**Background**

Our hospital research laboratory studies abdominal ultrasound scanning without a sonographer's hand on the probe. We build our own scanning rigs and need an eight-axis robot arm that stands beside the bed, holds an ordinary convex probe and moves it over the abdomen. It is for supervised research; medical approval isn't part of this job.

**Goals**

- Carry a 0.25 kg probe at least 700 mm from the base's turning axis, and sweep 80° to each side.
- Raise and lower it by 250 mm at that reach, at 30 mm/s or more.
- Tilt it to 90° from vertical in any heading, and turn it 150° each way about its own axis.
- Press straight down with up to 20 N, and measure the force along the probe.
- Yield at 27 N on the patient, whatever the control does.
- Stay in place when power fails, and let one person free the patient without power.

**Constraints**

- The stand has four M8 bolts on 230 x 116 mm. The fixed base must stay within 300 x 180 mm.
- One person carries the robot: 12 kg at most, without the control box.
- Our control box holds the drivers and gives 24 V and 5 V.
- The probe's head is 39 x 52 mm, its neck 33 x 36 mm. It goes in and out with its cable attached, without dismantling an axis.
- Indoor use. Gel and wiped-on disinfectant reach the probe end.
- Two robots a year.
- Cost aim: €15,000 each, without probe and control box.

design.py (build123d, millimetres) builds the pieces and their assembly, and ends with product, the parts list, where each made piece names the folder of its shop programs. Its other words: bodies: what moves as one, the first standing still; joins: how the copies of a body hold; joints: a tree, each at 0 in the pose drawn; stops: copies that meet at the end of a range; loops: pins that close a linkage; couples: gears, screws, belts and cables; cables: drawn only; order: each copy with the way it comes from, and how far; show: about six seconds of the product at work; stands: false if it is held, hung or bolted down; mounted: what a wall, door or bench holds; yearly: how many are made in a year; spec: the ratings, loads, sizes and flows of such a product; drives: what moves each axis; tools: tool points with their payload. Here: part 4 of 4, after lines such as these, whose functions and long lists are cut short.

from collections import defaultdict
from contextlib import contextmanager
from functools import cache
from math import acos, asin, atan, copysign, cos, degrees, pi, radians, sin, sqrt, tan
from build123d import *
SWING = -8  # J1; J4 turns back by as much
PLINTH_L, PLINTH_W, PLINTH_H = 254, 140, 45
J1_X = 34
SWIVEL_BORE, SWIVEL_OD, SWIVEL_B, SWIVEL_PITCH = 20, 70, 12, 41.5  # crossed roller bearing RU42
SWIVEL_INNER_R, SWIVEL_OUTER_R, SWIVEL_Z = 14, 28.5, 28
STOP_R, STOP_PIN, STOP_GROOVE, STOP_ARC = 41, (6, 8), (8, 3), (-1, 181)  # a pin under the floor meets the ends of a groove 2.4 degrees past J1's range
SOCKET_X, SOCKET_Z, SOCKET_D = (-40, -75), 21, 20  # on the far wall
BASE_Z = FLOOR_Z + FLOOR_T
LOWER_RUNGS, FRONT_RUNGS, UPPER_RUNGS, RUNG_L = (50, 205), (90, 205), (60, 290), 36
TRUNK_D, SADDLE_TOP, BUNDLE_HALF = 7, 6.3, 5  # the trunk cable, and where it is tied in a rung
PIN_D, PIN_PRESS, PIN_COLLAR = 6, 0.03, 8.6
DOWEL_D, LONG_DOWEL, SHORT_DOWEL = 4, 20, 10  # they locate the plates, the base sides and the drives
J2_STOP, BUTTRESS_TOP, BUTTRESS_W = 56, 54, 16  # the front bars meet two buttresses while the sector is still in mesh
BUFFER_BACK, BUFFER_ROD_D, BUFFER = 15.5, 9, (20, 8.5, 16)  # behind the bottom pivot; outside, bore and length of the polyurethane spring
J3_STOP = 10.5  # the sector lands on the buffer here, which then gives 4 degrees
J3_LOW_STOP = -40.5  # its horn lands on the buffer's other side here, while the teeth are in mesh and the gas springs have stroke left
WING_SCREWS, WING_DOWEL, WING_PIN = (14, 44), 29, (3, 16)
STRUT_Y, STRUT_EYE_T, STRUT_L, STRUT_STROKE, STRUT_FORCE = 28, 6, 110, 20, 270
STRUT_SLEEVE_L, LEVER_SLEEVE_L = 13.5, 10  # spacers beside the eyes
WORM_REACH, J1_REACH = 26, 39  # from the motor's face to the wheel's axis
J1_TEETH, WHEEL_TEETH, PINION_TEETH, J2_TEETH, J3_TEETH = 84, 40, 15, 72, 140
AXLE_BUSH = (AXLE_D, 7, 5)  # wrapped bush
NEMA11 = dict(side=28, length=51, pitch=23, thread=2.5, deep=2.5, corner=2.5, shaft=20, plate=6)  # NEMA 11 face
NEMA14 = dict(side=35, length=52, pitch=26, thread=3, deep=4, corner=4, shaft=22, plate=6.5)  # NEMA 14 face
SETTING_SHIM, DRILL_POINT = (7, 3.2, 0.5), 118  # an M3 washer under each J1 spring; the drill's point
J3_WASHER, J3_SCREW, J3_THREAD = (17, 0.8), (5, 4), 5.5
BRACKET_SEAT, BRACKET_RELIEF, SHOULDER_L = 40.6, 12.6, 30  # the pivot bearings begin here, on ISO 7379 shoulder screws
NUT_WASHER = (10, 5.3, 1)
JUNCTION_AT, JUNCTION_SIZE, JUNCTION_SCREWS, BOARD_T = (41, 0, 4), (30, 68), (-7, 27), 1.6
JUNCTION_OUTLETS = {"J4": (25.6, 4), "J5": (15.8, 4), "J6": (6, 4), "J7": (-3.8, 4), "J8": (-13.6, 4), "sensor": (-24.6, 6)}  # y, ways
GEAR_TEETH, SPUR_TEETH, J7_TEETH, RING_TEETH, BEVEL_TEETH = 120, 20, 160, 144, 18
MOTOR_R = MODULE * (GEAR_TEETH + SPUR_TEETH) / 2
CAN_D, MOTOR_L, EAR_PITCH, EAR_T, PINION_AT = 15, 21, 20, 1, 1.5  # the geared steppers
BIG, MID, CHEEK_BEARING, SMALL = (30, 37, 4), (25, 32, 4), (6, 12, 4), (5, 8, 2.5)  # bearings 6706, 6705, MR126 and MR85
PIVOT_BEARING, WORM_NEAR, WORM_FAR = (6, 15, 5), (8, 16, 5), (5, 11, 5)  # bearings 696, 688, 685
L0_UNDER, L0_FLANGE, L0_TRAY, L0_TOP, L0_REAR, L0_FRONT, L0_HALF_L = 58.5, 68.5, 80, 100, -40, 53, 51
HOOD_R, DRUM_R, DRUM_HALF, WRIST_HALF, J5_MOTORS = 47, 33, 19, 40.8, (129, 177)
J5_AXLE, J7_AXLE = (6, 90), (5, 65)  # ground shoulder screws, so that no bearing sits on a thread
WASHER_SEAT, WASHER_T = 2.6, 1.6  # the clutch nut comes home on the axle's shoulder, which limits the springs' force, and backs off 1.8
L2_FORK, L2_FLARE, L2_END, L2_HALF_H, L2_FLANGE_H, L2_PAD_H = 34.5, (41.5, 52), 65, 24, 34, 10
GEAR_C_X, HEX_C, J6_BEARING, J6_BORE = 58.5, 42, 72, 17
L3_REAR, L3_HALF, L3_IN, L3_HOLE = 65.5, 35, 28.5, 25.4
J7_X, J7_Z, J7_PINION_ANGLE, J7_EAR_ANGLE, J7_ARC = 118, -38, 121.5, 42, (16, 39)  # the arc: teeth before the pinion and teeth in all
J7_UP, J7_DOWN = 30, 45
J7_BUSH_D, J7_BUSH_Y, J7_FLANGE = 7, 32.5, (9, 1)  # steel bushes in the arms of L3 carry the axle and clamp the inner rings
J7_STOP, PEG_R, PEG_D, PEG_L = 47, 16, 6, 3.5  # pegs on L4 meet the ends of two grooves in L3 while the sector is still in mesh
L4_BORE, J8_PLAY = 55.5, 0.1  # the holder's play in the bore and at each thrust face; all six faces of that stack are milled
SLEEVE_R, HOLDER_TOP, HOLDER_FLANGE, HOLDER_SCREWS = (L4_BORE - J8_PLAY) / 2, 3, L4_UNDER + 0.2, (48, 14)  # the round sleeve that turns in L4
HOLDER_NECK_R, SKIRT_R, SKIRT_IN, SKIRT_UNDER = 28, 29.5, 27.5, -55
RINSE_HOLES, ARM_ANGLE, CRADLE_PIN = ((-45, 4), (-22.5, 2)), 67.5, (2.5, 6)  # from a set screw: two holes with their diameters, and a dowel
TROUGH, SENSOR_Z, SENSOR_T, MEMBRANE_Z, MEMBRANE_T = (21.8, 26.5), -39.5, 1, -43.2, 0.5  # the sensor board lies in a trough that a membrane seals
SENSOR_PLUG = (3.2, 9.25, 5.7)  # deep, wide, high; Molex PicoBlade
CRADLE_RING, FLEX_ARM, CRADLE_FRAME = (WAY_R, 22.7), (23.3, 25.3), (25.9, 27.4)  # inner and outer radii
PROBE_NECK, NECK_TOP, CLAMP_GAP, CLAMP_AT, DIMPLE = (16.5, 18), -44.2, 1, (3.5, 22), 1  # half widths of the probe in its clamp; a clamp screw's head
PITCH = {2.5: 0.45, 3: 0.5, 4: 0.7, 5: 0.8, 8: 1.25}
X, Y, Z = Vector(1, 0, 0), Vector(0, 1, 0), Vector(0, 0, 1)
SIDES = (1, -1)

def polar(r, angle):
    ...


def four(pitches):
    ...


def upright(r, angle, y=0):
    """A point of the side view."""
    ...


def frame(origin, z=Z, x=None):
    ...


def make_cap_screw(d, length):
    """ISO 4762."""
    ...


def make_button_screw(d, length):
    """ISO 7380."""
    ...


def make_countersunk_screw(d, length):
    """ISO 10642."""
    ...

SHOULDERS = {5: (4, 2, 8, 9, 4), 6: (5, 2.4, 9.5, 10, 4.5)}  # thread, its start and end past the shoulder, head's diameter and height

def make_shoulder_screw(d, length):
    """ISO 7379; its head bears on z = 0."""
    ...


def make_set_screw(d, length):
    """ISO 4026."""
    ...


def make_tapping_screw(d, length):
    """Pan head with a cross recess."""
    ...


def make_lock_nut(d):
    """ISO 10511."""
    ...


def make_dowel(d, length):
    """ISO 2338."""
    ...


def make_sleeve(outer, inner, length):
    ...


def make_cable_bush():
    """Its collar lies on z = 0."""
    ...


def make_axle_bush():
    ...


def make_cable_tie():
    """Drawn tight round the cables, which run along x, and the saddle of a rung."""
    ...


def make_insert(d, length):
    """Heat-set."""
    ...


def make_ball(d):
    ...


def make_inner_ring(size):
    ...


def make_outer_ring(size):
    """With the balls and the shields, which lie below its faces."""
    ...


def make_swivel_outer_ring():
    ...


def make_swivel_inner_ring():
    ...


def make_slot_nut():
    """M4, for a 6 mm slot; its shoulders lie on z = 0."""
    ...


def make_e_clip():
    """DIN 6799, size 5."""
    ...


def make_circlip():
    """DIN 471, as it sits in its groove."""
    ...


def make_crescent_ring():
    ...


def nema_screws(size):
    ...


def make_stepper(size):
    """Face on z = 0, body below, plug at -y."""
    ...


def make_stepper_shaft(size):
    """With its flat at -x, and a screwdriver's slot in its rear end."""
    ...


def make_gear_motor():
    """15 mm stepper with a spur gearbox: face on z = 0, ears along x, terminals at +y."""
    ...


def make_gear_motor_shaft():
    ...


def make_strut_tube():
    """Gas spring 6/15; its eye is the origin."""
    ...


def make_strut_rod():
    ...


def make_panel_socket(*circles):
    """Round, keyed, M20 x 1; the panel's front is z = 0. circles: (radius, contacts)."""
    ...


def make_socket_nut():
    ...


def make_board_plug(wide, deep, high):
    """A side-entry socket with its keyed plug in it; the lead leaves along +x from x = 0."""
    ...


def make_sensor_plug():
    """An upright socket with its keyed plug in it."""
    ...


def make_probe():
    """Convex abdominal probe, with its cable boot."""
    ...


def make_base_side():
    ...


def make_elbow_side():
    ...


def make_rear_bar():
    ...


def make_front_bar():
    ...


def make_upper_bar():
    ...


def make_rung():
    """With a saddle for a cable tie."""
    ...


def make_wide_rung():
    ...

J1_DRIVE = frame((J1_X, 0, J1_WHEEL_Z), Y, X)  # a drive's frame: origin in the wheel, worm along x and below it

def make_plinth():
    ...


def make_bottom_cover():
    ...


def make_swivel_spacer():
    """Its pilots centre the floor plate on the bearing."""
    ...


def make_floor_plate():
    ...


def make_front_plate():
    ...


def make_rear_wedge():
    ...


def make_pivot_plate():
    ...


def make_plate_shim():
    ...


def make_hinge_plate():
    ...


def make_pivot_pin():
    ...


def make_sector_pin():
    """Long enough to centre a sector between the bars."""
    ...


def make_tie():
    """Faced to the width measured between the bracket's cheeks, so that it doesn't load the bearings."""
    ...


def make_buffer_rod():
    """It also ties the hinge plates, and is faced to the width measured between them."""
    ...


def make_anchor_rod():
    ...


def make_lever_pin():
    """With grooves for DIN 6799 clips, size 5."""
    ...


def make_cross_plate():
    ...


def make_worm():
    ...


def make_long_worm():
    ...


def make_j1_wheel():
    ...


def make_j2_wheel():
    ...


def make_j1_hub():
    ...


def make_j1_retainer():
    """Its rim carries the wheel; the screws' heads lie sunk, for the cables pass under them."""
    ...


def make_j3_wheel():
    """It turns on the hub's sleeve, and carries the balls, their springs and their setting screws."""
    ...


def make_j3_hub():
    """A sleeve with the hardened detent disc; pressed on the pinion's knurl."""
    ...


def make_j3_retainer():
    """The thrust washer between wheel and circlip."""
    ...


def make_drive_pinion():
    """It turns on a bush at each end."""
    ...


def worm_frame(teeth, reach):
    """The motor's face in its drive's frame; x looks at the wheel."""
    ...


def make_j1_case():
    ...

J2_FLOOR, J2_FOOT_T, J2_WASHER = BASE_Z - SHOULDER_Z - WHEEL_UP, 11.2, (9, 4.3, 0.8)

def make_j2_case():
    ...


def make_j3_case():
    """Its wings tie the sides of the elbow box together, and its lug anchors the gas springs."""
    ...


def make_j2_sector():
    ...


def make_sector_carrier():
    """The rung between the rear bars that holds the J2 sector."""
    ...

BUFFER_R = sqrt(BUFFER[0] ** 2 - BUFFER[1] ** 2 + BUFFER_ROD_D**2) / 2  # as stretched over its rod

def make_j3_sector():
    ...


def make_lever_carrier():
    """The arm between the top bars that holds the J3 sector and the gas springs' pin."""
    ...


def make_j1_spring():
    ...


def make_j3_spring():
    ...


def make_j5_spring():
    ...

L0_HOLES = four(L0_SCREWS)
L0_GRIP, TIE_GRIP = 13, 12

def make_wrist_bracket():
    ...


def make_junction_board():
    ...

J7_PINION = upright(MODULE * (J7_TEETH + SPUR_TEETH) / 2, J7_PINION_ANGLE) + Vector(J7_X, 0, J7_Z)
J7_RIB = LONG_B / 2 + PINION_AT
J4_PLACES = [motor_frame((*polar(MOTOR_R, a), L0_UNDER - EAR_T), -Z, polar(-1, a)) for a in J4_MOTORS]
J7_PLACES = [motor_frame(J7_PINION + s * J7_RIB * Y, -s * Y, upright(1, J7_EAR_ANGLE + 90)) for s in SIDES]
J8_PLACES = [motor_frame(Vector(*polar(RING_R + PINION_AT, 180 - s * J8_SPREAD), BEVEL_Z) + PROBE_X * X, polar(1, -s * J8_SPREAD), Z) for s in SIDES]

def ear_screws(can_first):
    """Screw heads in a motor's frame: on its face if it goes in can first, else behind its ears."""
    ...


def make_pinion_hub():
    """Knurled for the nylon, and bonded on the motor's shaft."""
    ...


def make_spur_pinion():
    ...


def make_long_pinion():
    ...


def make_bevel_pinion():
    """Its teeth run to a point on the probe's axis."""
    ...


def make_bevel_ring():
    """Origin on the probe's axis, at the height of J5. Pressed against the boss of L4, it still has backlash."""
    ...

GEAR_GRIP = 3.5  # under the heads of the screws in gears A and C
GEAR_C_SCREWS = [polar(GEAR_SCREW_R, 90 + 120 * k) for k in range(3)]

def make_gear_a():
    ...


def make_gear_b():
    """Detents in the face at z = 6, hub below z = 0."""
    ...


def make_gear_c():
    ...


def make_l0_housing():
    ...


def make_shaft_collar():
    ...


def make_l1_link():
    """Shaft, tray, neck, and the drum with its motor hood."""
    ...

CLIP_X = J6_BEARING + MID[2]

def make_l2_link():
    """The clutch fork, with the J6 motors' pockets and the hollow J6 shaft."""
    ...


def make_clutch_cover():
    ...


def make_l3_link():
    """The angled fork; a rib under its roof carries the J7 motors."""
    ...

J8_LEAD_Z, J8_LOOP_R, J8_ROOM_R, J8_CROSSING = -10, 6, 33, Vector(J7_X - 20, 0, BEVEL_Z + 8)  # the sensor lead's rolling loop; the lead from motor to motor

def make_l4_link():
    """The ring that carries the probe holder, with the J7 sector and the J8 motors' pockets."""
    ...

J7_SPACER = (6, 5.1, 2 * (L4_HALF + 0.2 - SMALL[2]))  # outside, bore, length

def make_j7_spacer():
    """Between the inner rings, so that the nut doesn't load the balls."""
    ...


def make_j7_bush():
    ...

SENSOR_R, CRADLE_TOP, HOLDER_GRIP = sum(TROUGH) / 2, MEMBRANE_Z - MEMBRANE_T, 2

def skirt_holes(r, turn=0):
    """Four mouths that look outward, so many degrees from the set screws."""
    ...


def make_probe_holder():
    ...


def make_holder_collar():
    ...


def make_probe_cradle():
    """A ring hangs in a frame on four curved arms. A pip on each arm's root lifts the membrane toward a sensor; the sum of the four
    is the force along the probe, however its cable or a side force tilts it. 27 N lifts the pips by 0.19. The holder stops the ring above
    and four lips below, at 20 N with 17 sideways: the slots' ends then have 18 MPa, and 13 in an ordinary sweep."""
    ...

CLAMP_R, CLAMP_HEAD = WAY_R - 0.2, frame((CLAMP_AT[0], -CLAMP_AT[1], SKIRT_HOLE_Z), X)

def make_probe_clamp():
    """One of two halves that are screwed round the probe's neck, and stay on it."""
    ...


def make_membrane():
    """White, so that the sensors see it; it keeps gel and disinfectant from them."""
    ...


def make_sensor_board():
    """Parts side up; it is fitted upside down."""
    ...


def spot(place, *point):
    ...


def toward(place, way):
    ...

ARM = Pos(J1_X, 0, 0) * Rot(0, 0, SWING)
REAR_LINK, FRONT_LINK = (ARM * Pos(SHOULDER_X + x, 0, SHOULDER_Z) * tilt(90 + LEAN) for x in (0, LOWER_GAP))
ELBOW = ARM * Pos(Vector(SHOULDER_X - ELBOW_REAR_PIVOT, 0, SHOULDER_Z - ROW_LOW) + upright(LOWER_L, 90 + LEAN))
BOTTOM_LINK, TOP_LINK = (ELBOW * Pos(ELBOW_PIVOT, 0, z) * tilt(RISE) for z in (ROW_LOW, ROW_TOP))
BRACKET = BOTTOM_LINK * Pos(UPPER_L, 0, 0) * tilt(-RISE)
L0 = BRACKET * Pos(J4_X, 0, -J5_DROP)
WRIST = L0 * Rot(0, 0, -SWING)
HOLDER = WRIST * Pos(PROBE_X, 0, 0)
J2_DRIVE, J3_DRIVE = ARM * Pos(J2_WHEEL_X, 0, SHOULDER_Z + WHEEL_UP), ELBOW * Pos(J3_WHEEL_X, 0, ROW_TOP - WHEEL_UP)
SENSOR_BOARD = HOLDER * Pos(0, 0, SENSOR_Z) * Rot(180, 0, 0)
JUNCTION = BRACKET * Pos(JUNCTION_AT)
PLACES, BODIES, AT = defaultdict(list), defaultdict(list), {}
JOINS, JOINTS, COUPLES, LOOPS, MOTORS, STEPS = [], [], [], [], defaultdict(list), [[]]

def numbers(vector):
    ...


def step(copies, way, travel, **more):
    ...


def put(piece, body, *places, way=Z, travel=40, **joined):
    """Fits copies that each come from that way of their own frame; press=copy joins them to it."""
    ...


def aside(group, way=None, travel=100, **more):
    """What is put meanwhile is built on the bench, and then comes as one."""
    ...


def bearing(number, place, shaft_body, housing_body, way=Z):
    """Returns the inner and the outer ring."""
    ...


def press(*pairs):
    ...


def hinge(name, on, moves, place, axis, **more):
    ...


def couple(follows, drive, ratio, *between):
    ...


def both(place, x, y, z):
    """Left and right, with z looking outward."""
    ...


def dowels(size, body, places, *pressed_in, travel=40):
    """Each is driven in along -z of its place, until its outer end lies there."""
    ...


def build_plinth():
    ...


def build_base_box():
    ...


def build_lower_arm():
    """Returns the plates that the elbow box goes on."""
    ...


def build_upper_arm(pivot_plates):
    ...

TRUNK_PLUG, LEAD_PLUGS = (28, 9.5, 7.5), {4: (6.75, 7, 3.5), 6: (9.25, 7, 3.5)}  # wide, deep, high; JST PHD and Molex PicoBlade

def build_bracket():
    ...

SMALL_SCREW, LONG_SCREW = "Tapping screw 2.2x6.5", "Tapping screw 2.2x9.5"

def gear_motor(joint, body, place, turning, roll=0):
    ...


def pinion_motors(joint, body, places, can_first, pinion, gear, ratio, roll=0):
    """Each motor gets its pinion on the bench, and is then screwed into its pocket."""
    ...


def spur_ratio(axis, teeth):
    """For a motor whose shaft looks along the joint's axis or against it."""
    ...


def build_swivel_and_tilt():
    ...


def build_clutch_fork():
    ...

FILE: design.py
def build_roll_fork():
    gear = WRIST * frame((GEAR_C_X, 0, 0), X, Y)
    big = bearing(6706, gear, "L2", "L3")
    with aside("L3", X, 60):
        link = put("L3 link", "L3", WRIST)
        mid = bearing(6705, gear * Pos(0, 0, J6_BEARING - GEAR_C_X), "L2", "L3", -Z)
        gear_c = put("Gear C", "L3", gear, way=-Z)
        put(LONG_SCREW, "L3", *[gear * frame((x, y, L3_REAR - GEAR_C_X - GEAR_GRIP), -Z) for x, y in GEAR_C_SCREWS])
        places = [WRIST * place for place in J7_PLACES]
        rolls = [toward(place, Y).get_signed_angle(upright(1, J7_PINION_ANGLE), toward(place, Z)) for place in places]
        with aside("J7 pinion", toward(places[0], -Z), 50):
            pinion = put("Long pinion", "J7 pinion", places[0] * Rot(0, 0, rolls[0]))
            hubs = put("Pinion hub", "J7 pinion", *[place * Rot(0, 0, roll) for place, roll in zip(places, rolls)], way=-Z, travel=10, press=pinion)
        for place, roll, hub in zip(places, rolls, hubs):
            motor = gear_motor("J7", "L3", place, "J7 pinion", roll)
            step(motor, toward(place, -Z), 40)
            JOINS.append([hub, motor[1], "glue"])
            put(SMALL_SCREW, "L3", *[place * head for head in ear_screws(False)])
    press((big[1], gear_c), (mid[1], link))
    put("Crescent ring", "L2", WRIST * frame((CLIP_X, 0, 0), X, Z), way=-X, travel=60)
    hinge("J6", "L2", "L3", WRIST, X, range=[-180, 180])
    hinge("J7 pinion", "L3", "J7 pinion", places[0], Z)
    couple("J7 pinion", "J7", spur_ratio(Y, J7_TEETH)(places[0]), pinion, "L4 link-1")


def build_probe_ring():
    with aside("L4", upright(-1, J7_PINION_ANGLE), 70):
        link = put("L4 link", "L4", WRIST)
        put("J7 spacer", "L3", WRIST * frame((J7_X, -J7_SPACER[2] / 2, J7_Z), Y), travel=60)
        for place in both(WRIST, J7_X, J7_SPACER[2] / 2, J7_Z):
            press((bearing("MR85", place, "L3", "L4")[1], link))
        pinion_motors("J8", "L4", [WRIST * place for place in J8_PLACES], False, "Bevel pinion", lambda place: "Bevel ring-1", lambda place: -RING_TEETH / BEVEL_TEETH)
        with aside("holder", -Z, 60):
            holder = put("Probe holder", "holder", HOLDER)
            with aside("sensor board", -Z, 40):
                board = put("Sensor board", "holder", SENSOR_BOARD, glue=holder)
                put("Sensor plug", "holder", HOLDER * Pos(-SENSOR_R, 0, SENSOR_Z), solder=board)
            membrane = put("Membrane", "holder", HOLDER * Pos(0, 0, CRADLE_TOP), way=-Z, glue=holder)
            with aside("cradle", -Z, 30):
                cradle = put("Probe cradle", "holder", HOLDER, glue=membrane)
                put("Insert M3", "holder", *[HOLDER * mouth for mouth in skirt_holes(FLEX_ARM[1] - 0.1)], travel=15, press=cradle)  # melted in
            dowels(CRADLE_PIN, "holder", [HOLDER * mouth for mouth in skirt_holes(SKIRT_R, -ARM_ANGLE)], holder, cradle, travel=15)
            put("Bevel ring", "holder", HOLDER, travel=50)
        put("Holder collar", "holder", HOLDER * Pos(0, 0, HOLDER_TOP))
        put(SMALL_SCREW, "holder", *[HOLDER * Pos(x, y, HOLDER_TOP + HOLDER_GRIP) for x, y in four(HOLDER_SCREWS)])
    put("J7 bush", "L3", *both(WRIST, J7_X, J7_BUSH_Y, J7_Z), travel=15, press="L3 link-1")
    nut, head = both(WRIST, J7_X, J7_BUSH_Y + J7_FLANGE[1], J7_Z)
    put("Shoulder screw 5x65", "L3", head, travel=80)
    put("Lock nut M4", "L3", nut, travel=15)
    hinge("J7", "L3", "L4", WRIST * Pos(J7_X, 0, J7_Z), Y, range=[-J7_UP, J7_DOWN])
    hinge("J8", "L4", "holder", HOLDER, Z, range=[-180, 180])


def build_wrist():
    with aside("wrist", -Z, 60):
        build_swivel_and_tilt()
        build_clutch_fork()
        build_roll_fork()
        build_probe_ring()
    put("Screw M4x20", "bracket", *[L0 * Pos(x, y, L0_FLANGE + L0_GRIP) for x, y in L0_HOLES], travel=60)
    with aside("probe", Z, 130):
        probe, halves = put("Probe", "holder", HOLDER), [HOLDER * Rot(0, 0, turn) for turn in (0, 180)]
        put("Probe clamp", "holder", *halves, way=X, clamp=probe)
        put(LONG_SCREW, "holder", *[half * CLAMP_HEAD for half in halves])
    put("Set screw M3x6", "holder", *[HOLDER * mouth for mouth in skirt_holes(CLAMP_R - DIMPLE + 6)], travel=15)


build_plinth()
build_base_box()
build_upper_arm(build_lower_arm())
build_bracket()
build_wrist()
STEPS[0].append({"put": [copy for copy in AT if copy.startswith("Cable tie")], "in_place": "tied"})

# ================================================================ cables
def on(body, place, *points):
    """Points of a cable, each with its heading, in a link's frame."""
    return [[body, numbers(spot(place, *at)), numbers(toward(place, Vector(heading).normalized()))] for at, heading in points]


def cable(d, cores, *stretches):
    return {"d": d, "cores": cores, "finish": "black rubber", "through": [point for stretch in stretches for point in stretch]}


def circling(radius, angle, z, turn=1):
    return (*polar(radius, angle), z), (*polar(turn, angle + 90), 0)


def arm_cables():
    """The trunk has a service loop at each pivot: 8 mm more than the shoulder takes at full reach, 8 at the elbow and 2 at the bracket."""
    floor, back, rear = Pos(0, 0, 0), PLINTH_W / 2 - 16, SOCKET_X[1]
    gap = Pos(J1_X, 0, 0) * Rot(0, 0, 150 + SWING)  # x looks out between two screws of the hub
    plug = lambda drive, teeth, reach, motor, turn: (drive * worm_frame(teeth, reach) * Rot(0, 0, turn), ((0, -motor["side"] / 2 - 4, 4 - motor["length"]), Y))
    bow = lambda y: on("turret", ARM, ((31, y, 92.8), Z), ((23.1, y, 109.7), upright(1, 140)))
    riser = lambda y, top: on("front link", FRONT_LINK, *[((x, y, 0), X) for x in (FRONT_RUNGS[0] - RUNG_L / 2, 140, top)])
    return [
        cable(TRUNK_D, 26, on("base", floor, ((SOCKET_X[0], back, SOCKET_Z), -Y)), on("base", gap, ((38, 0, 7.4), -X), ((17.2, 0, 7.4), -X), ((-3.9, 0, 28.5), Z)),
              on("turret", ARM, ((3.4, -1.9, BASE_Z + 2), Z), ((17.2, 0, 72.4), upright(1, 22))), bow(1.4), riser(1.4, FRONT_RUNGS[1] + RUNG_L / 2),
              on("elbow", ELBOW, ((112.2, 1, -7), upright(1, 130)), ((111, 0, 19.7), upright(1, 55)), ((129, -1, 29), X), ((142, -1, 25), upright(1, -34)), ((155, -1, 21), X)),
              on("bottom link", BOTTOM_LINK, *[((x, 0, 0), X) for x in (UPPER_RUNGS[0] - RUNG_L / 2, 175, UPPER_RUNGS[1] + RUNG_L / 2)]),
              on("bracket", BRACKET, ((-12, 6, 4), (1, 0, 0.55)), ((20, 0, 9), X), ((JUNCTION_AT[0] - JUNCTION_SIZE[0] / 2, 0, 9), X))),
        cable(3, 4, on("base", floor, ((rear - 3.5, back, SOCKET_Z), -Y)), on("base", *plug(J1_DRIVE, J1_TEETH, J1_REACH, NEMA14, 90))),
        cable(3, 4, on("base", floor, ((rear + 2, back, SOCKET_Z - 3), -Y)), on("base", gap, ((50, 7, 5.2), (-1, -0.1, 0)), ((8, 5, 5.2), -X), ((-1, 5, 14.2), Z)),
              on("turret", ARM, ((-1.6, -4.8, BASE_Z), Z), ((-4.5, -15, 60), (-0.3, -1, 0)), ((-30, -36, 55), -X), ((-130, -38, 57), (-1, 0, 0.2))),
              on("turret", *plug(J2_DRIVE, WHEEL_TEETH, WORM_REACH, NEMA14, 180))),
        cable(2.6, 4, on("base", floor, ((rear + 2, back, SOCKET_Z + 3), -Y)), on("base", gap, ((50, 7, 8.4), (-1, -0.1, 0)), ((12, 5, 8.4), -X), ((3.2, 4.8, 16.9), Z)),
              on("turret", ARM, ((-5, -2, BASE_Z), Z), ((14, -5, 73), upright(1, 22))), bow(-4), riser(-3.6, FRONT_RUNGS[1] + RUNG_L / 2),
              on("elbow", ELBOW, ((120, -9, -2), upright(1, 105)), ((105, -13, 30), (-0.65, -0.2, 0.7)), ((82, -18, 39.5), -X), ((34, -18, 39.5), -X), ((12, -24, 39.5), (-1, -0.4, 0)), ((3.5, -27, 30), -Z), ((3.7, -27, 22.5), -Z)),
              on("elbow", *plug(J3_DRIVE, WHEEL_TEETH, WORM_REACH, NEMA11, 180))),
    ]


LEAD_D, TERMINAL_R, TERMINAL_L = 2, 8.6, 7


def wrist_leads():
    """The motors of one joint are strung from plug to plug; those that face each other have one phase crossed."""
    outlet = lambda name: on("bracket", JUNCTION, ((JUNCTION_SIZE[0] / 2, JUNCTION_OUTLETS[name][0], BOARD_T + 1.8), X))
    behind = lambda body, place, x, heading: on(body, place, ((x, TERMINAL_R, -MOTOR_L), heading * Z))
    hood = lambda angle, y, heading: (upright(MOTOR_R + TERMINAL_R, angle, y), heading)

    def down_the_shaft(name, x, y, crest=96.5):
        start = JUNCTION_OUTLETS[name][0]
        return outlet(name) + on("bracket", L0, ((-16, 0.35 * start + 0.5 * y, crest), (1, -0.02 * start, 0.15))) + on("L1", WRIST, ((x, y, 84), -Z), ((x, y, 40), -Z))

    def through_the_fork(name, y):
        """A loop hangs in the slot of L1, and pays out as J5 tilts."""
        return (down_the_shaft(name, 3, y) + on("L1", WRIST, ((10.5, y, 12), (0.3, 0, -1)), ((12.5, y, -7), -Z))
                + on("L2", WRIST, ((20, y, -14.5), X), ((27.5, y, -6), Z), ((L2_FORK, y, 1), X)))

    j4 = [L0 * J4_PLACES[k] for k in (1, 0, 3, 2)]
    leads = [outlet("J4") + on("bracket", L0, ((-27, 20.5, 86), (1, -0.4, 0))) + behind("bracket", j4[0], -2, 1)]
    leads += [behind("bracket", a, 2, -1) + on("bracket", L0, circling(27, 90 - 90 * k, 86.5, -1)) + behind("bracket", b, -2, 1) for k, (a, b) in enumerate(zip(j4, j4[1:]))]
    tab, (upper, lower) = DRUM_HALF + 1 + MOTOR_L - TERMINAL_L, J5_MOTORS
    leads += [down_the_shaft("J5", -5, 1.5, 92) + on("L1", WRIST, ((-16, -2, 24), (-1, -0.1, -0.35)), (upright(36, 150, -3), upright(1, 155)), (upright(42.3, 148, 4), (0.1, 1, 0.2)), hood(upper + 2.6, tab, Y)),
              on("L1", WRIST, hood(upper - 2.6, tab, -Y), hood(upper - 2.6, -tab, -Y)),
              on("L1", WRIST, hood(upper + 2.6, -tab, Y), (upright(42.5, (upper + lower) / 2, -20), upright(1, (upper + lower) / 2 + 90)), hood(lower - 2.6, -tab, -Y)),
              on("L1", WRIST, hood(lower + 2.6, -tab, Y), hood(lower + 2.6, tab, Y))]
    inner = MOTOR_R - TERMINAL_R - 1
    leads += [through_the_fork("J6", 3.6) + on("L2", WRIST, ((41, 10.5, 1), Y), ((41, inner, 1), Y)), on("L2", WRIST, ((41, inner, -1.6), -Y), ((41, -inner, -1.6), -Y))]
    gap, tab = 82.2, J7_RIB + MOTOR_L - TERMINAL_L
    j7 = lambda offset, y: J7_PINION + upright(TERMINAL_R, J7_EAR_ANGLE + 90) + upright(offset, J7_EAR_ANGLE, y)
    leads += [through_the_fork("J7", 1.2) + on("L3", WRIST, ((75, 0.5, 3), X), ((gap, 7.7, 3.5), Y), ((gap + 0.1, 12.5, 4), (0.1, 1, 0.1)), (j7(-2, tab), Y)),
              on("L3", WRIST, (j7(2, tab), -Y), ((gap - 0.4, 11, 12), -Y), ((gap - 0.4, -11, 12), -Y), (j7(2, -tab), -Y))]
    aside_and_down = lambda s: on("L3", WRIST, ((75, 1.3 * s, -1), X), ((gap, 7 * s, -5), (0, s, -0.7)), ((gap - 0.4, 14 * s, -13), (-0.1, 0.4 * s, -0.9)), ((81.5, 17 * s, -25), -Z),
                                  ((88, 19 * s, -31.5), X))  # the loop that pays out as J7 tilts
    j8 = sorted((WRIST * place for place in J8_PLACES), key=lambda place: -place.position.Y)
    leads += [through_the_fork("J8", -1.2) + aside_and_down(1) + on("L4", WRIST, ((95, 22, -24), (0.1, 0.1, 1))) + behind("L4", j8[0], 2, 1),
              behind("L4", j8[0], -2, -1) + on("L4", WRIST, (J8_CROSSING + (1.4, 16.8, 0.4), (-1, -1, 0)), *[(J8_CROSSING + (-0.4, s * 12, 0), -Y) for s in SIDES], (J8_CROSSING + (1.4, -16.8, 0.4), (1, -1, 0)))
              + behind("L4", j8[1], 2, 1)]
    high, low = J8_LEAD_Z + J8_LOOP_R, J8_LEAD_Z - J8_LOOP_R  # a loop that rolls a quarter turn each way as J8 turns a half
    round_r, entry = (J8_ROOM_R + L4_BORE / 2) / 2, polar(J8_ROOM_R - 4, 210)[1]
    sensor = (through_the_fork("sensor", -3.6) + aside_and_down(-1) + on("L4", WRIST, ((94.5, -22, -23), (0.2, -0.1, 1)), ((104, -20, -11.5), (1, 0.3, 0.35)))
              + on("L4", HOLDER, ((-42, entry, J8_LEAD_Z + 2), X), ((-30, entry, J8_LEAD_Z + 2), X), circling(round_r, 235, high - 1.5), circling(round_r, 280, high),
                   circling(round_r, 333, high), ((*polar(round_r, 345), J8_LEAD_Z), -Z), circling(round_r, 333, low, -1))
              + on("holder", HOLDER, *[circling(round_r, a, low, -1) for a in (285, 235)], ((-SENSOR_R, -12, low), Y), ((-SENSOR_R, -J8_LOOP_R, low), Y),
                   *[((-SENSOR_R, 0, z), -Z) for z in (low - J8_LOOP_R, SENSOR_Z + SENSOR_PLUG[2])]))
    return [cable(LEAD_D, 4, lead) for lead in leads] + [cable(LEAD_D, 6, sensor)]


def probe_cable():
    """It hangs in a loop on the far side, 480 from the boot to the first tie on L0, long enough for all of the wrist's turns together; the rest of it is left out with the scanner."""
    slack = on("L1", WRIST, ((158, 45, 102), Y), ((155, 92, 50), -Z), ((115, 112, -50), -X), ((76, 102, 30), Z))
    tied = on("bracket", L0, ((67, 54, 86), (-0.4, -0.85, 0.3)), *[((L0_FRONT + 3, y, (L0_TRAY + L0_TOP) / 2), -Y) for y in (20, -24)])
    return cable(6, 128, on("holder", HOLDER, ((0, 0, 60), Z)), slack, tied) | {"finish": "#d9b995 plastic"}


if __name__ == "__main__":
    assembly = Compound(children=[
        *[place * make_plinth() for place in PLACES["Plinth"]],  # Plinth
        *[place * make_swivel_outer_ring() for place in PLACES["Swivel outer ring"]],  # Swivel outer ring
        *[place * make_swivel_inner_ring() for place in PLACES["Swivel inner ring"]],  # Swivel inner ring
        *[place * make_cap_screw(3, 12) for place in PLACES["Screw M3x12"]],  # Screw M3x12
        *[place * make_j1_case() for place in PLACES["J1 case"]],  # J1 case

        *[place * make_inner_ring(WORM_FAR) for place in PLACES["Bearing 685 inner"]],  # Bearing 685 inner
        *[place * make_outer_ring(WORM_FAR) for place in PLACES["Bearing 685 outer"]],  # Bearing 685 outer
        *[place * make_long_worm() for place in PLACES["Long worm"]],  # Long worm
        *[place * make_inner_ring(WORM_NEAR) for place in PLACES["Bearing 688 inner"]],  # Bearing 688 inner
        *[place * make_outer_ring(WORM_NEAR) for place in PLACES["Bearing 688 outer"]],  # Bearing 688 outer
        *[place * make_stepper(NEMA14) for place in PLACES["Stepper NEMA 14"]],  # Stepper NEMA 14
        *[place * make_stepper_shaft(NEMA14) for place in PLACES["Stepper NEMA 14 shaft"]],  # Stepper NEMA 14 shaft
        *[place * make_cap_screw(3, 10) for place in PLACES["Screw M3x10"]],  # Screw M3x10
        *[place * make_set_screw(3, 4) for place in PLACES["Set screw M3x4"]],  # Set screw M3x4
        *[place * make_dowel(DOWEL_D, SHORT_DOWEL) for place in PLACES["Dowel 4x10"]],  # Dowel 4x10
        *[place * make_cap_screw(3, 30) for place in PLACES["Screw M3x30"]],  # Screw M3x30
        *[place * make_j1_hub() for place in PLACES["J1 hub"]],  # J1 hub
        *[place * make_sleeve(*SETTING_SHIM) for place in PLACES["Washer M3"]],  # Washer M3
        *[place * make_j1_spring() for place in PLACES["J1 clutch spring"]],  # J1 clutch spring
        *[place * make_ball(7.8) for place in PLACES["Ball 7.8"]],  # Ball 7.8
        *[place * make_j1_wheel() for place in PLACES["J1 wheel"]],  # J1 wheel
        *[place * make_j1_retainer() for place in PLACES["J1 retainer"]],  # J1 retainer
        *[place * make_countersunk_screw(3, 20) for place in PLACES["Countersunk screw M3x20"]],  # Countersunk screw M3x20
        *[place * make_cap_screw(3, 20) for place in PLACES["Screw M3x20"]],  # Screw M3x20
        *[place * make_panel_socket((6.4, 16), (3.3, 10)) for place in PLACES["Wrist socket"]],  # Wrist socket
        *[place * make_socket_nut() for place in PLACES["Socket nut"]],  # Socket nut
        *[place * make_panel_socket((5.8, 9), (2.2, 3)) for place in PLACES["Arm socket"]],  # Arm socket
        *[place * make_bottom_cover() for place in PLACES["Bottom cover"]],  # Bottom cover
        *[place * make_button_screw(3, 8) for place in PLACES["Button screw M3x8"]],  # Button screw M3x8
        *[place * make_swivel_spacer() for place in PLACES["Swivel spacer"]],  # Swivel spacer
        *[place * make_cable_bush() for place in PLACES["Cable bush"]],  # Cable bush
        *[place * make_floor_plate() for place in PLACES["Floor plate"]],  # Floor plate
        *[place * make_dowel(*STOP_PIN) for place in PLACES["Dowel 6x8"]],  # Dowel 6x8
        *[place * make_base_side() for place in PLACES["Base side"]],  # Base side
        *[place * make_slot_nut() for place in PLACES["Slot nut"]],  # Slot nut
        *[place * make_dowel(DOWEL_D, LONG_DOWEL) for place in PLACES["Dowel 4x20"]],  # Dowel 4x20
        *[place * make_countersunk_screw(4, 8) for place in PLACES["Countersunk screw M4x8"]],  # Countersunk screw M4x8
        *[place * make_j2_case() for place in PLACES["J2 case"]],  # J2 case
        *[place * make_worm() for place in PLACES["Worm"]],  # Worm
        *[place * make_drive_pinion() for place in PLACES["Drive pinion"]],  # Drive pinion
        *[place * make_axle_bush() for place in PLACES["Axle bush"]],  # Axle bush
        *[place * make_j2_wheel() for place in PLACES["J2 wheel"]],  # J2 wheel
        *[place * make_dowel(5, 40) for place in PLACES["Dowel 5x40"]],  # Dowel 5x40
        *[place * make_sleeve(*J2_WASHER) for place in PLACES["Washer M4"]],  # Washer M4
        *[place * make_dowel(5, 35) for place in PLACES["Dowel 5x35"]],  # Dowel 5x35
        *[place * make_cap_screw(4, 16) for place in PLACES["Screw M4x16"]],  # Screw M4x16
        *[place * make_front_plate() for place in PLACES["Front plate"]],  # Front plate
        *[place * make_button_screw(5, 16) for place in PLACES["Button screw M5x16"]],  # Button screw M5x16
        *[place * make_rear_wedge() for place in PLACES["Rear wedge"]],  # Rear wedge
        *[place * make_cap_screw(3, 16) for place in PLACES["Screw M3x16"]],  # Screw M3x16
        *[place * make_sector_carrier() for place in PLACES["Sector carrier"]],  # Sector carrier
        *[place * make_j2_sector() for place in PLACES["J2 sector"]],  # J2 sector
        *[place * make_wide_rung() for place in PLACES["Wide rung"]],  # Wide rung
        *[place * make_rear_bar() for place in PLACES["Rear bar"]],  # Rear bar
        *[place * make_tapping_screw(2.9, 19) for place in PLACES["Tapping screw 2.9x19"]],  # Tapping screw 2.9x19
        *[place * make_sector_pin() for place in PLACES["Sector pin"]],  # Sector pin
        *[place * make_pivot_pin() for place in PLACES["Pivot pin"]],  # Pivot pin
        *[place * make_dowel(6, 60) for place in PLACES["Dowel 6x60"]],  # Dowel 6x60
        *[place * make_cable_tie() for place in PLACES["Cable tie"]],  # Cable tie
        *[place * make_rung() for place in PLACES["Rung"]],  # Rung
        *[place * make_front_bar() for place in PLACES["Front bar"]],  # Front bar
        *[place * make_pivot_plate() for place in PLACES["Pivot plate"]],  # Pivot plate
        *[place * make_inner_ring(PIVOT_BEARING) for place in PLACES["Bearing 696 inner"]],  # Bearing 696 inner
        *[place * make_outer_ring(PIVOT_BEARING) for place in PLACES["Bearing 696 outer"]],  # Bearing 696 outer
        *[place * make_plate_shim() for place in PLACES["Plate shim"]],  # Plate shim
        *[place * make_j3_case() for place in PLACES["J3 case"]],  # J3 case
        *[place * make_stepper(NEMA11) for place in PLACES["Stepper NEMA 11"]],  # Stepper NEMA 11
        *[place * make_stepper_shaft(NEMA11) for place in PLACES["Stepper NEMA 11 shaft"]],  # Stepper NEMA 11 shaft
        *[place * make_cap_screw(2.5, 8) for place in PLACES["Screw M2.5x8"]],  # Screw M2.5x8
        *[place * make_j3_hub() for place in PLACES["J3 hub"]],  # J3 hub
        *[place * make_j3_spring() for place in PLACES["J3 clutch spring"]],  # J3 clutch spring
        *[place * make_ball(4) for place in PLACES["Ball 4"]],  # Ball 4
        *[place * make_j3_wheel() for place in PLACES["J3 wheel"]],  # J3 wheel
        *[place * make_j3_retainer() for place in PLACES["J3 retainer"]],  # J3 retainer
        *[place * make_circlip() for place in PLACES["Circlip"]],  # Circlip
        *[place * make_set_screw(*J3_SCREW) for place in PLACES["Set screw M5x4"]],  # Set screw M5x4
        *[place * make_lever_carrier() for place in PLACES["Lever carrier"]],  # Lever carrier
        *[place * make_dowel(PIN_D, LONG_DOWEL) for place in PLACES["Dowel 6x20"]],  # Dowel 6x20
        *[place * make_j3_sector() for place in PLACES["J3 sector"]],  # J3 sector
        *[place * make_upper_bar() for place in PLACES["Upper bar"]],  # Upper bar
        *[place * make_cross_plate() for place in PLACES["Cross plate"]],  # Cross plate
        *[place * make_tapping_screw(2.9, 13) for place in PLACES["Tapping screw 2.9x13"]],  # Tapping screw 2.9x13
        *[place * make_lever_pin() for place in PLACES["Lever pin"]],  # Lever pin
        *[place * make_sleeve(8, 6.2, LEVER_SLEEVE_L) for place in PLACES["Sleeve 8x10"]],  # Sleeve 8x10
        *[place * make_strut_tube() for place in PLACES["Gas spring"]],  # Gas spring
        *[place * make_strut_rod() for place in PLACES["Gas spring rod"]],  # Gas spring rod
        *[place * make_e_clip() for place in PLACES["E-clip"]],  # E-clip
        *[place * make_tie() for place in PLACES["Tie"]],  # Tie
        *[place * make_buffer_rod() for place in PLACES["Buffer rod"]],  # Buffer rod
        *[place * make_sleeve(2 * BUFFER_R, *BUFFER[1:]) for place in PLACES["Buffer"]],  # Buffer
        *[place * make_hinge_plate() for place in PLACES["Hinge plate"]],  # Hinge plate
        *[place * make_anchor_rod() for place in PLACES["Anchor rod"]],  # Anchor rod
        *[place * make_sleeve(8, 6.2, 13.5) for place in PLACES["Sleeve 8x13.5"]],  # Sleeve 8x13.5
        *[place * make_elbow_side() for place in PLACES["Elbow side"]],  # Elbow side
        *[place * make_dowel(*WING_PIN) for place in PLACES["Dowel 3x16"]],  # Dowel 3x16
        *[place * make_wrist_bracket() for place in PLACES["Wrist bracket"]],  # Wrist bracket
        *[place * make_sleeve(8.6, 6.2, 4) for place in PLACES["Sleeve 8.6x4"]],  # Sleeve 8.6x4
        *[place * make_sleeve(12, 6.4, WASHER_T) for place in PLACES["Washer M6"]],  # Washer M6
        *[place * make_shoulder_screw(PIN_D, SHOULDER_L) for place in PLACES["Shoulder screw"]],  # Shoulder screw
        *[place * make_sleeve(*NUT_WASHER) for place in PLACES["Washer M5"]],  # Washer M5
        *[place * make_lock_nut(4) for place in PLACES["Lock nut M4"]],  # Lock nut M4
        *[place * make_junction_board() for place in PLACES["Junction board"]],  # Junction board
        *[place * make_board_plug(*TRUNK_PLUG) for place in PLACES["Trunk plug"]],  # Trunk plug
        *[place * make_board_plug(*LEAD_PLUGS[4]) for place in PLACES["Lead plug 4"]],  # Lead plug 4
        *[place * make_board_plug(*LEAD_PLUGS[6]) for place in PLACES["Lead plug 6"]],  # Lead plug 6
        *[place * make_tapping_screw(2.9, 9.5) for place in PLACES["Tapping screw 2.9x9.5"]],  # Tapping screw 2.9x9.5
        *[place * make_l0_housing() for place in PLACES["L0 housing"]],  # L0 housing
        *[place * make_insert(4, 8) for place in PLACES["Insert M4"]],  # Insert M4
        *[place * make_inner_ring(BIG) for place in PLACES["Bearing 6706 inner"]],  # Bearing 6706 inner
        *[place * make_outer_ring(BIG) for place in PLACES["Bearing 6706 outer"]],  # Bearing 6706 outer
        *[place * make_gear_motor() for place in PLACES["Gear motor 150"]],  # Gear motor 150
        *[place * make_gear_motor_shaft() for place in PLACES["Gear motor 150 shaft"]],  # Gear motor 150 shaft
        *[place * make_pinion_hub() for place in PLACES["Pinion hub"]],  # Pinion hub
        *[place * make_spur_pinion() for place in PLACES["Spur pinion"]],  # Spur pinion
        *[place * make_tapping_screw(2.2, 6.5) for place in PLACES["Tapping screw 2.2x6.5"]],  # Tapping screw 2.2x6.5
        *[place * make_l1_link() for place in PLACES["L1 link"]],  # L1 link
        *[place * make_gear_a() for place in PLACES["Gear A"]],  # Gear A
        *[place * make_tapping_screw(2.2, 9.5) for place in PLACES["Tapping screw 2.2x9.5"]],  # Tapping screw 2.2x9.5
        *[place * make_gear_b() for place in PLACES["Gear B"]],  # Gear B
        *[place * make_gear_motor() for place in PLACES["Gear motor 232"]],  # Gear motor 232
        *[place * make_gear_motor_shaft() for place in PLACES["Gear motor 232 shaft"]],  # Gear motor 232 shaft
        *[place * make_shaft_collar() for place in PLACES["Shaft collar"]],  # Shaft collar
        *[place * make_l2_link() for place in PLACES["L2 link"]],  # L2 link
        *[place * make_inner_ring(CHEEK_BEARING) for place in PLACES["Bearing MR126 inner"]],  # Bearing MR126 inner
        *[place * make_outer_ring(CHEEK_BEARING) for place in PLACES["Bearing MR126 outer"]],  # Bearing MR126 outer
        *[place * make_j5_spring() for place in PLACES["J5 clutch spring"]],  # J5 clutch spring
        *[place * make_clutch_cover() for place in PLACES["Clutch cover"]],  # Clutch cover
        *[place * make_sleeve(12, 6.4, WASHER_T) for place in PLACES["Nylon washer"]],  # Nylon washer
        *[place * make_shoulder_screw(*J5_AXLE) for place in PLACES["Shoulder screw 6x90"]],  # Shoulder screw 6x90
        *[place * make_l3_link() for place in PLACES["L3 link"]],  # L3 link
        *[place * make_inner_ring(MID) for place in PLACES["Bearing 6705 inner"]],  # Bearing 6705 inner
        *[place * make_outer_ring(MID) for place in PLACES["Bearing 6705 outer"]],  # Bearing 6705 outer
        *[place * make_gear_c() for place in PLACES["Gear C"]],  # Gear C
        *[place * make_long_pinion() for place in PLACES["Long pinion"]],  # Long pinion
        *[place * make_crescent_ring() for place in PLACES["Crescent ring"]],  # Crescent ring
        *[place * make_l4_link() for place in PLACES["L4 link"]],  # L4 link
        *[place * make_j7_spacer() for place in PLACES["J7 spacer"]],  # J7 spacer
        *[place * make_inner_ring(SMALL) for place in PLACES["Bearing MR85 inner"]],  # Bearing MR85 inner
        *[place * make_outer_ring(SMALL) for place in PLACES["Bearing MR85 outer"]],  # Bearing MR85 outer
        *[place * make_bevel_pinion() for place in PLACES["Bevel pinion"]],  # Bevel pinion
        *[place * make_probe_holder() for place in PLACES["Probe holder"]],  # Probe holder
        *[place * make_sensor_board() for place in PLACES["Sensor board"]],  # Sensor board
        *[place * make_sensor_plug() for place in PLACES["Sensor plug"]],  # Sensor plug
        *[place * make_membrane() for place in PLACES["Membrane"]],  # Membrane
        *[place * make_probe_cradle() for place in PLACES["Probe cradle"]],  # Probe cradle
        *[place * make_insert(3, 4) for place in PLACES["Insert M3"]],  # Insert M3
        *[place * make_dowel(*CRADLE_PIN) for place in PLACES["Dowel 2.5x6"]],  # Dowel 2.5x6
        *[place * make_bevel_ring() for place in PLACES["Bevel ring"]],  # Bevel ring
        *[place * make_holder_collar() for place in PLACES["Holder collar"]],  # Holder collar
        *[place * make_lock_nut(5) for place in PLACES["Lock nut M5"]],  # Lock nut M5
        *[place * make_j7_bush() for place in PLACES["J7 bush"]],  # J7 bush
        *[place * make_shoulder_screw(*J7_AXLE) for place in PLACES["Shoulder screw 5x65"]],  # Shoulder screw 5x65
        *[place * make_cap_screw(4, 20) for place in PLACES["Screw M4x20"]],  # Screw M4x20
        *[place * make_probe() for place in PLACES["Probe"]],  # Probe
        *[place * make_probe_clamp() for place in PLACES["Probe clamp"]],  # Probe clamp
        *[place * make_set_screw(3, 6) for place in PLACES["Set screw M3x6"]],  # Set screw M3x6
    ])

ARM_TONE, WRIST_TONE = "#75594b", "#a28e80"
NYLON, PROFILE, ALUMINIUM = "PA12", "aluminium 6063-T6", "aluminium 6061-T6"
MADE = [
    (PROFILE, ARM_TONE + " anodised aluminium", ["Base side", "Elbow side", "Rear bar", "Front bar", "Upper bar"]),
    (ALUMINIUM, ARM_TONE + " anodised aluminium", ["Plinth", "Pivot plate", "Hinge plate", "Cross plate"]),
    (ALUMINIUM, "aluminium", ["Swivel spacer", "J1 hub", "J1 retainer"]),
    ("aluminium 5052-H32", "aluminium", ["Bottom cover"]),
    ("mild steel S235", "blackened steel", ["Floor plate"]),
    ("alloy steel 42CrMo4", "blackened steel", ["Drive pinion", "J2 sector", "J3 sector"]),  # bought quenched and tempered to 30 HRC
    ("steel C45", "blackened steel", ["Pivot pin", "Sector pin", "Lever pin", "Tie", "Buffer rod", "Anchor rod", "Worm", "Long worm", "J7 bush"]),
    ("case-hardening steel 16MnCr5", "blackened steel", ["J3 hub"]),
    ("stainless steel 304", "stainless steel", ["Plate shim"]),
    ("phosphor bronze", "bronze", ["J1 wheel", "J2 wheel", "J3 wheel"]),
    ("brass C360", "brass", ["J7 spacer", "Pinion hub"]),
    ("PTFE", "white plastic", ["J3 retainer"]),
    ("rubber NBR", "white rubber", ["Membrane"]),
    ("spring steel", "steel", ["J1 clutch spring", "J3 clutch spring", "J5 clutch spring"]),
    ("FR4", "green plastic", ["Junction board", "Sensor board"]),
    (NYLON, ARM_TONE + " plastic", ["Front plate", "Rear wedge", "Rung", "Wide rung", "Sector carrier", "J1 case", "J2 case", "J3 case", "Lever carrier", "Wrist bracket"]),
    (NYLON, WRIST_TONE + " plastic", ["L0 housing", "L1 link", "L2 link", "L3 link", "L4 link", "Gear A", "Gear B", "Gear C", "Bevel ring", "Spur pinion", "Long pinion", "Bevel pinion", "Shaft collar", "Clutch cover",
                                      "Probe holder", "Holder collar", "Probe cradle", "Probe clamp"]),
]
STANDARDS = {"Screw ": "ISO4762 ", "Button screw ": "ISO7380 ", "Countersunk screw ": "ISO10642 ", "Set screw ": "ISO4026 ", "Tapping screw ": "TAPPING ", "Lock nut ": "ISO10511 ", "Dowel ": "ISO2338 ", "Ball ": "BALL ", "Washer ": "ISO7089 "}


def unit(name, material, finish, grams, *threads, **more):
    return {"bought": name, "material": material, "finish": finish, "grams": grams, **({"threads": list(threads)} if threads else {}), **more}


def thread(d, pitch, x, y, top, bottom, male=False):
    return {"male": male, "d": d, "pitch": pitch, "from": numbers((x, y, top)), "to": numbers((x, y, bottom))}


def pieces():
    listed = {name: {"folder": name.lower().replace(" ", "_"), "material": material, "finish": finish} for material, finish, names in MADE for name in names}
    listed |= {name: {"bought": name.replace(kind, standard)} for name in PLACES for kind, standard in STANDARDS.items() if name.startswith(kind)}
    for part, share in (("inner", 0.3), ("outer", 0.7)):
        listed |= {f"Bearing {number} {part}": {"bought": f"BEARING {number}"} for number in (685, 688, 696)}
        for number, size, grams in ((6706, BIG, 8), (6705, MID, 7), ("MR126", CHEEK_BEARING, 1.7), ("MR85", SMALL, 0.4)):
            listed[f"Bearing {number} {part}"] = unit("ball bearing {}, {} x {} x {}".format(number, *size), "bearing steel", "ground steel", round(share * grams, 2))
    for name, size, rating, grams in (("NEMA 11", NEMA11, "0.12 N m, 0.67 A", 184), ("NEMA 14", NEMA14, "0.4 N m, 1.5 A", 334)):
        sold = f"{name} stepper motor, {size['side']} x {size['length']}, D shaft 5 with slotted rear end, {rating}"
        listed["Stepper " + name] = unit(sold, "steel", "black paint", grams, *[thread(size["thread"], PITCH[size["thread"]], x, y, 0, -size["deep"]) for x, y in nema_screws(size)])
        listed[f"Stepper {name} shaft"] = unit(sold, "steel", "steel", 11)
    for ratio, rating in (("150", 0.13), ("232", 0.2)):
        sold = f"geared stepper motor, 15 mm, {ratio}:1, 20 ohm, 0.25 A, {rating} N m, with keyed socket"
        listed |= {f"Gear motor {ratio}": unit(sold, "steel", "zinc steel", 13), f"Gear motor {ratio} shaft": unit(sold, "steel", "steel", 0.6)}
    for name, (d, length), grams in (("Shoulder screw", (PIN_D, SHOULDER_L), 10.4), ("Shoulder screw 6x90", J5_AXLE, 23.7), ("Shoulder screw 5x65", J7_AXLE, 12.5)):
        size, start, end = SHOULDERS[d][:3]
        listed[name] = unit(f"ISO 7379 shoulder screw, {d} x {length} with M{size}, 12.9", "alloy steel 12.9", "blackened steel", grams, thread(size, PITCH[size], 0, 0, -length - start, -length - end, male=True))
    swivel, strut = "bolted crossed roller bearing 20 x 70 x 12, static 8.35 kN", f"gas spring with eyes 6/15, stroke {STRUT_STROKE}, length {STRUT_L}, {STRUT_FORCE} N with bleed valve, oil-damped to 20 mm/s over the whole stroke in any position"
    socket = thread(SOCKET_D, 1, 0, 0, 0, -12, male=True)
    return listed | {
        "Swivel outer ring": unit(swivel, "bearing steel", "ground steel", 205),
        "Swivel inner ring": unit(swivel, "bearing steel", "ground steel", 85, *[thread(3, 0.5, *polar(SWIVEL_INNER_R, 60 * k), SWIVEL_B, 0) for k in range(6)]),
        "Gas spring": unit(strut, "mild steel S235", "black paint", 36),
        "Gas spring rod": unit(strut, "steel C45", "chrome", 19),
        "Buffer": unit("polyurethane tube spring {} x {} x {}, 80 Shore A".format(*BUFFER), "rubber", "black rubber", 5),
        "Slot nut": unit("T-slot nut for 20 mm profile, slot 6, M4", "mild steel", "zinc steel", 3, thread(4, 0.7, 0, 0, 0.8, -3.7)),
        "Arm socket": unit("round panel socket, keyed, with cable clamp, 12 contacts of 5 A, M20 x 1", "zinc", "nickel", 24, socket),
        "Wrist socket": unit("round panel socket, keyed, with cable clamp, 26 contacts of 3 A, M20 x 1", "zinc", "nickel", 26, socket),
        "Socket nut": unit("panel nut M20 x 1", "brass", "nickel", 4, thread(SOCKET_D, 1, 0, 0, 3, 0)),
        "Trunk plug": unit("JST PHD side-entry socket with plug, 26 ways, 3 A", "PA6", "white plastic", 3),
        **{f"Lead plug {ways}": unit(f"Molex PicoBlade side-entry socket with plug, {ways} ways, 1 A", "PA6", "white plastic", 0.3) for ways in LEAD_PLUGS},
        "Sensor plug": unit("Molex PicoBlade upright socket with plug, 6 ways, 1 A", "PA6", "white plastic", 0.3),
        "Cable bush": unit("nylon cable bush for a 17 mm hole, bore 15, 15 long", "PA6", "black plastic", 1),
        "Cable tie": unit("cable tie 2.5 x 100, nylon, 80 N", "PA6", "black plastic", 0.3, flexible=True),
        "Axle bush": unit("wrapped composite bush {} x {} x {}".format(*AXLE_BUSH), "mild steel strip with sintered bronze and PTFE lining", "tin-plated steel", 0.7),
        "Circlip": unit("shaft circlip DIN 471 12 x 1, groove 11.5 x 1.1", "spring steel", "blackened steel", 0.5, flexible=True),
        "Sleeve 8x10": unit("round spacer M6 x 10, bore 6.2, outside 8", "PA6", "black plastic", 0.2),
        "Sleeve 8x13.5": unit("round spacer M6 x 13.5, bore 6.2, outside 8", "PA6", "black plastic", 0.3),
        "Sleeve 8.6x4": unit("round spacer M6 x 4, bore 6.2, outside 8.6", "steel", "zinc steel", 0.9),
        "Crescent ring": unit("crescent retaining ring for a 25 mm shaft", "spring steel", "blackened steel", 1.2, flexible=True),
        "E-clip": {"bought": "DIN6799 5"},
        "Nylon washer": {"bought": "NYLON M6"},
        "Insert M3": {"bought": "INSERT M3x4"},
        "Insert M4": {"bought": "INSERT M4x8"},
        "Probe": unit("convex abdominal ultrasound probe", "ABS", "#d9b995 plastic", 160),
    }


# joint: rated and peak torque in N m, and degrees a second; the peaks of J1, J3 and J5 are where their clutches slip (J5 with its nut home).
# The arm is rated at half to two thirds of its steppers' holding torque, through greased worms that pass 0.43; a wrist stage passes 0.9.
# Weight asks 7.5 N m of J3. The gas springs are bled until they give 3.4 more with the arm level: then 2.9 at both ends; a tripped clutch drags with 1.5.
# So the rated torque presses with 22 N, and a released arm rises at 0.4 m/s at most and lands on its buffer with 0.15 J and 300 N.
RATINGS = {"J1": (7, 9, 20), "J2": (14, 20, 12), "J3": (11, 13, 8), "J4": (1.7, 2.8, 20), "J5": (2.6, 3.5, 13), "J6": (1.3, 2.1, 13), "J7": (1.7, 2.8, 10), "J8": (1.1, 1.8, 15)}
J1_STOP = STOP_ARC[1] - 90 + degrees((STOP_GROOVE[0] - STOP_PIN[0]) / 2 / STOP_R)
STOPS = [{"joint": "J1", "at": round(s * J1_STOP - SWING, 1), "between": ["Dowel 6x8-1", "Plinth-1"]} for s in SIDES]
STOPS += [{"joint": "J2", "at": J2_STOP, "between": ["Front bar-1", "Front plate-1"]},
          *[{"joint": "J3", "at": at, "between": ["J3 sector-1", "Buffer-1"]} for at in (J3_STOP, J3_LOW_STOP)],
          {"joint": "J7", "at": J7_STOP, "between": ["L4 link-1", "L3 link-1"]}]
PROBE_TIP = numbers(spot(HOLDER, 0, 0, -88))

product = {
    "name": "Eight-axis ultrasound robot",
    "yearly": 2,
    "pieces": pieces(),
    "bodies": dict(BODIES),
    "joins": JOINS,  # machine screws in metal threads are set with medium threadlocker
    "joints": JOINTS,
    "stops": STOPS,
    "loops": LOOPS,
    "couples": COUPLES,
    # "by" names the first of a wrist joint's two or four motors; the ratings are those of all
    "drives": [{"joint": joint, "by": MOTORS[joint], "rated": rated, "peak": peak, "speed": speed} for joint, (rated, peak, speed) in RATINGS.items()],
    "tools": [{"on": "Probe holder-1", "at": PROBE_TIP, "payload_kg": 0.25}],
    # Supply, fuses, drivers, controller and stop relay stand in a control box of their own; the stop button opens both motor rails there.
    # 24 V, 5 A: three choppers; through the arm socket, a four-core cable each to J1 (1.5 A a phase), J2 (1 A at most) and J3 (0.67 A).
    #   J2 has no clutch, for the arm would fall when it slipped. Going forward, its chopper gives only what the lean and 27 N ask: 0.65 A leaning back,
    #   0.37 A upright, and no less than 0.2 A, which pushes with 38 N at full reach. Without power it is wound back by a screwdriver, through the rear wedge.
    # 5 V, 6 A: five sine-wave voltage drivers; through the wrist socket and 20 cores of the trunk to the junction board, and from there a four-core lead each
    #   to J4 and J5 (four motors in parallel, 1 A a phase) and to J6, J7 and J8 (two motors, 0.5 A). No motor gets more if another's lead breaks.
    #   A motor makes 1.25 W while it moves, for a third of the time at most, and 0.08 W at rest: its can stays within 25 K of the room.
    # 5 V, 0.1 A: the force sensor; its supply and four analogue outputs take the trunk's other six cores and a six-core lead.
    # There are no brakes or encoders: the worms lock themselves, and the controller counts steps. At rest the drivers give a quarter of their current.
    # After a slip or a stop, J1, J2, J3, J5 and J7 are homed on their stops at low current, and J4, J6 and J8 by their marks.
    # The crimped contacts go into their housings after the cables are threaded.
    "cables": arm_cables() + wrist_leads() + [probe_cable()],
    "order": STEPS[0],
    "show": [
        {"move": {"J1": 25, "J4": -25, "J2": 12, "J3": 4}, "seconds": 1.2},
        {"move": {"J1": 8, "J4": -8, "J2": 30, "J3": -12}, "seconds": 1.2},
        {"move": {"J5": 35, "J7": -25, "J6": 20, "J8": 90}, "seconds": 1.2},
        {"move": {"J5": 5, "J7": 20, "J6": -20, "J8": -95, "J4": 30}, "seconds": 1.4},
        {"move": dict.fromkeys(RATINGS, 0), "seconds": 1.4},
    ],
    "stands": False,
    "mounted": ["Plinth-1"],
    "spec": {
        "grams": 9500,
        "volts": 24,
        "loads": [{"on": "Probe holder-1", "newtons": 27, "way": [0, 0, 1], "at": PROBE_TIP}],
        "mates": [["Plinth-1", "M8"]],
    },
}
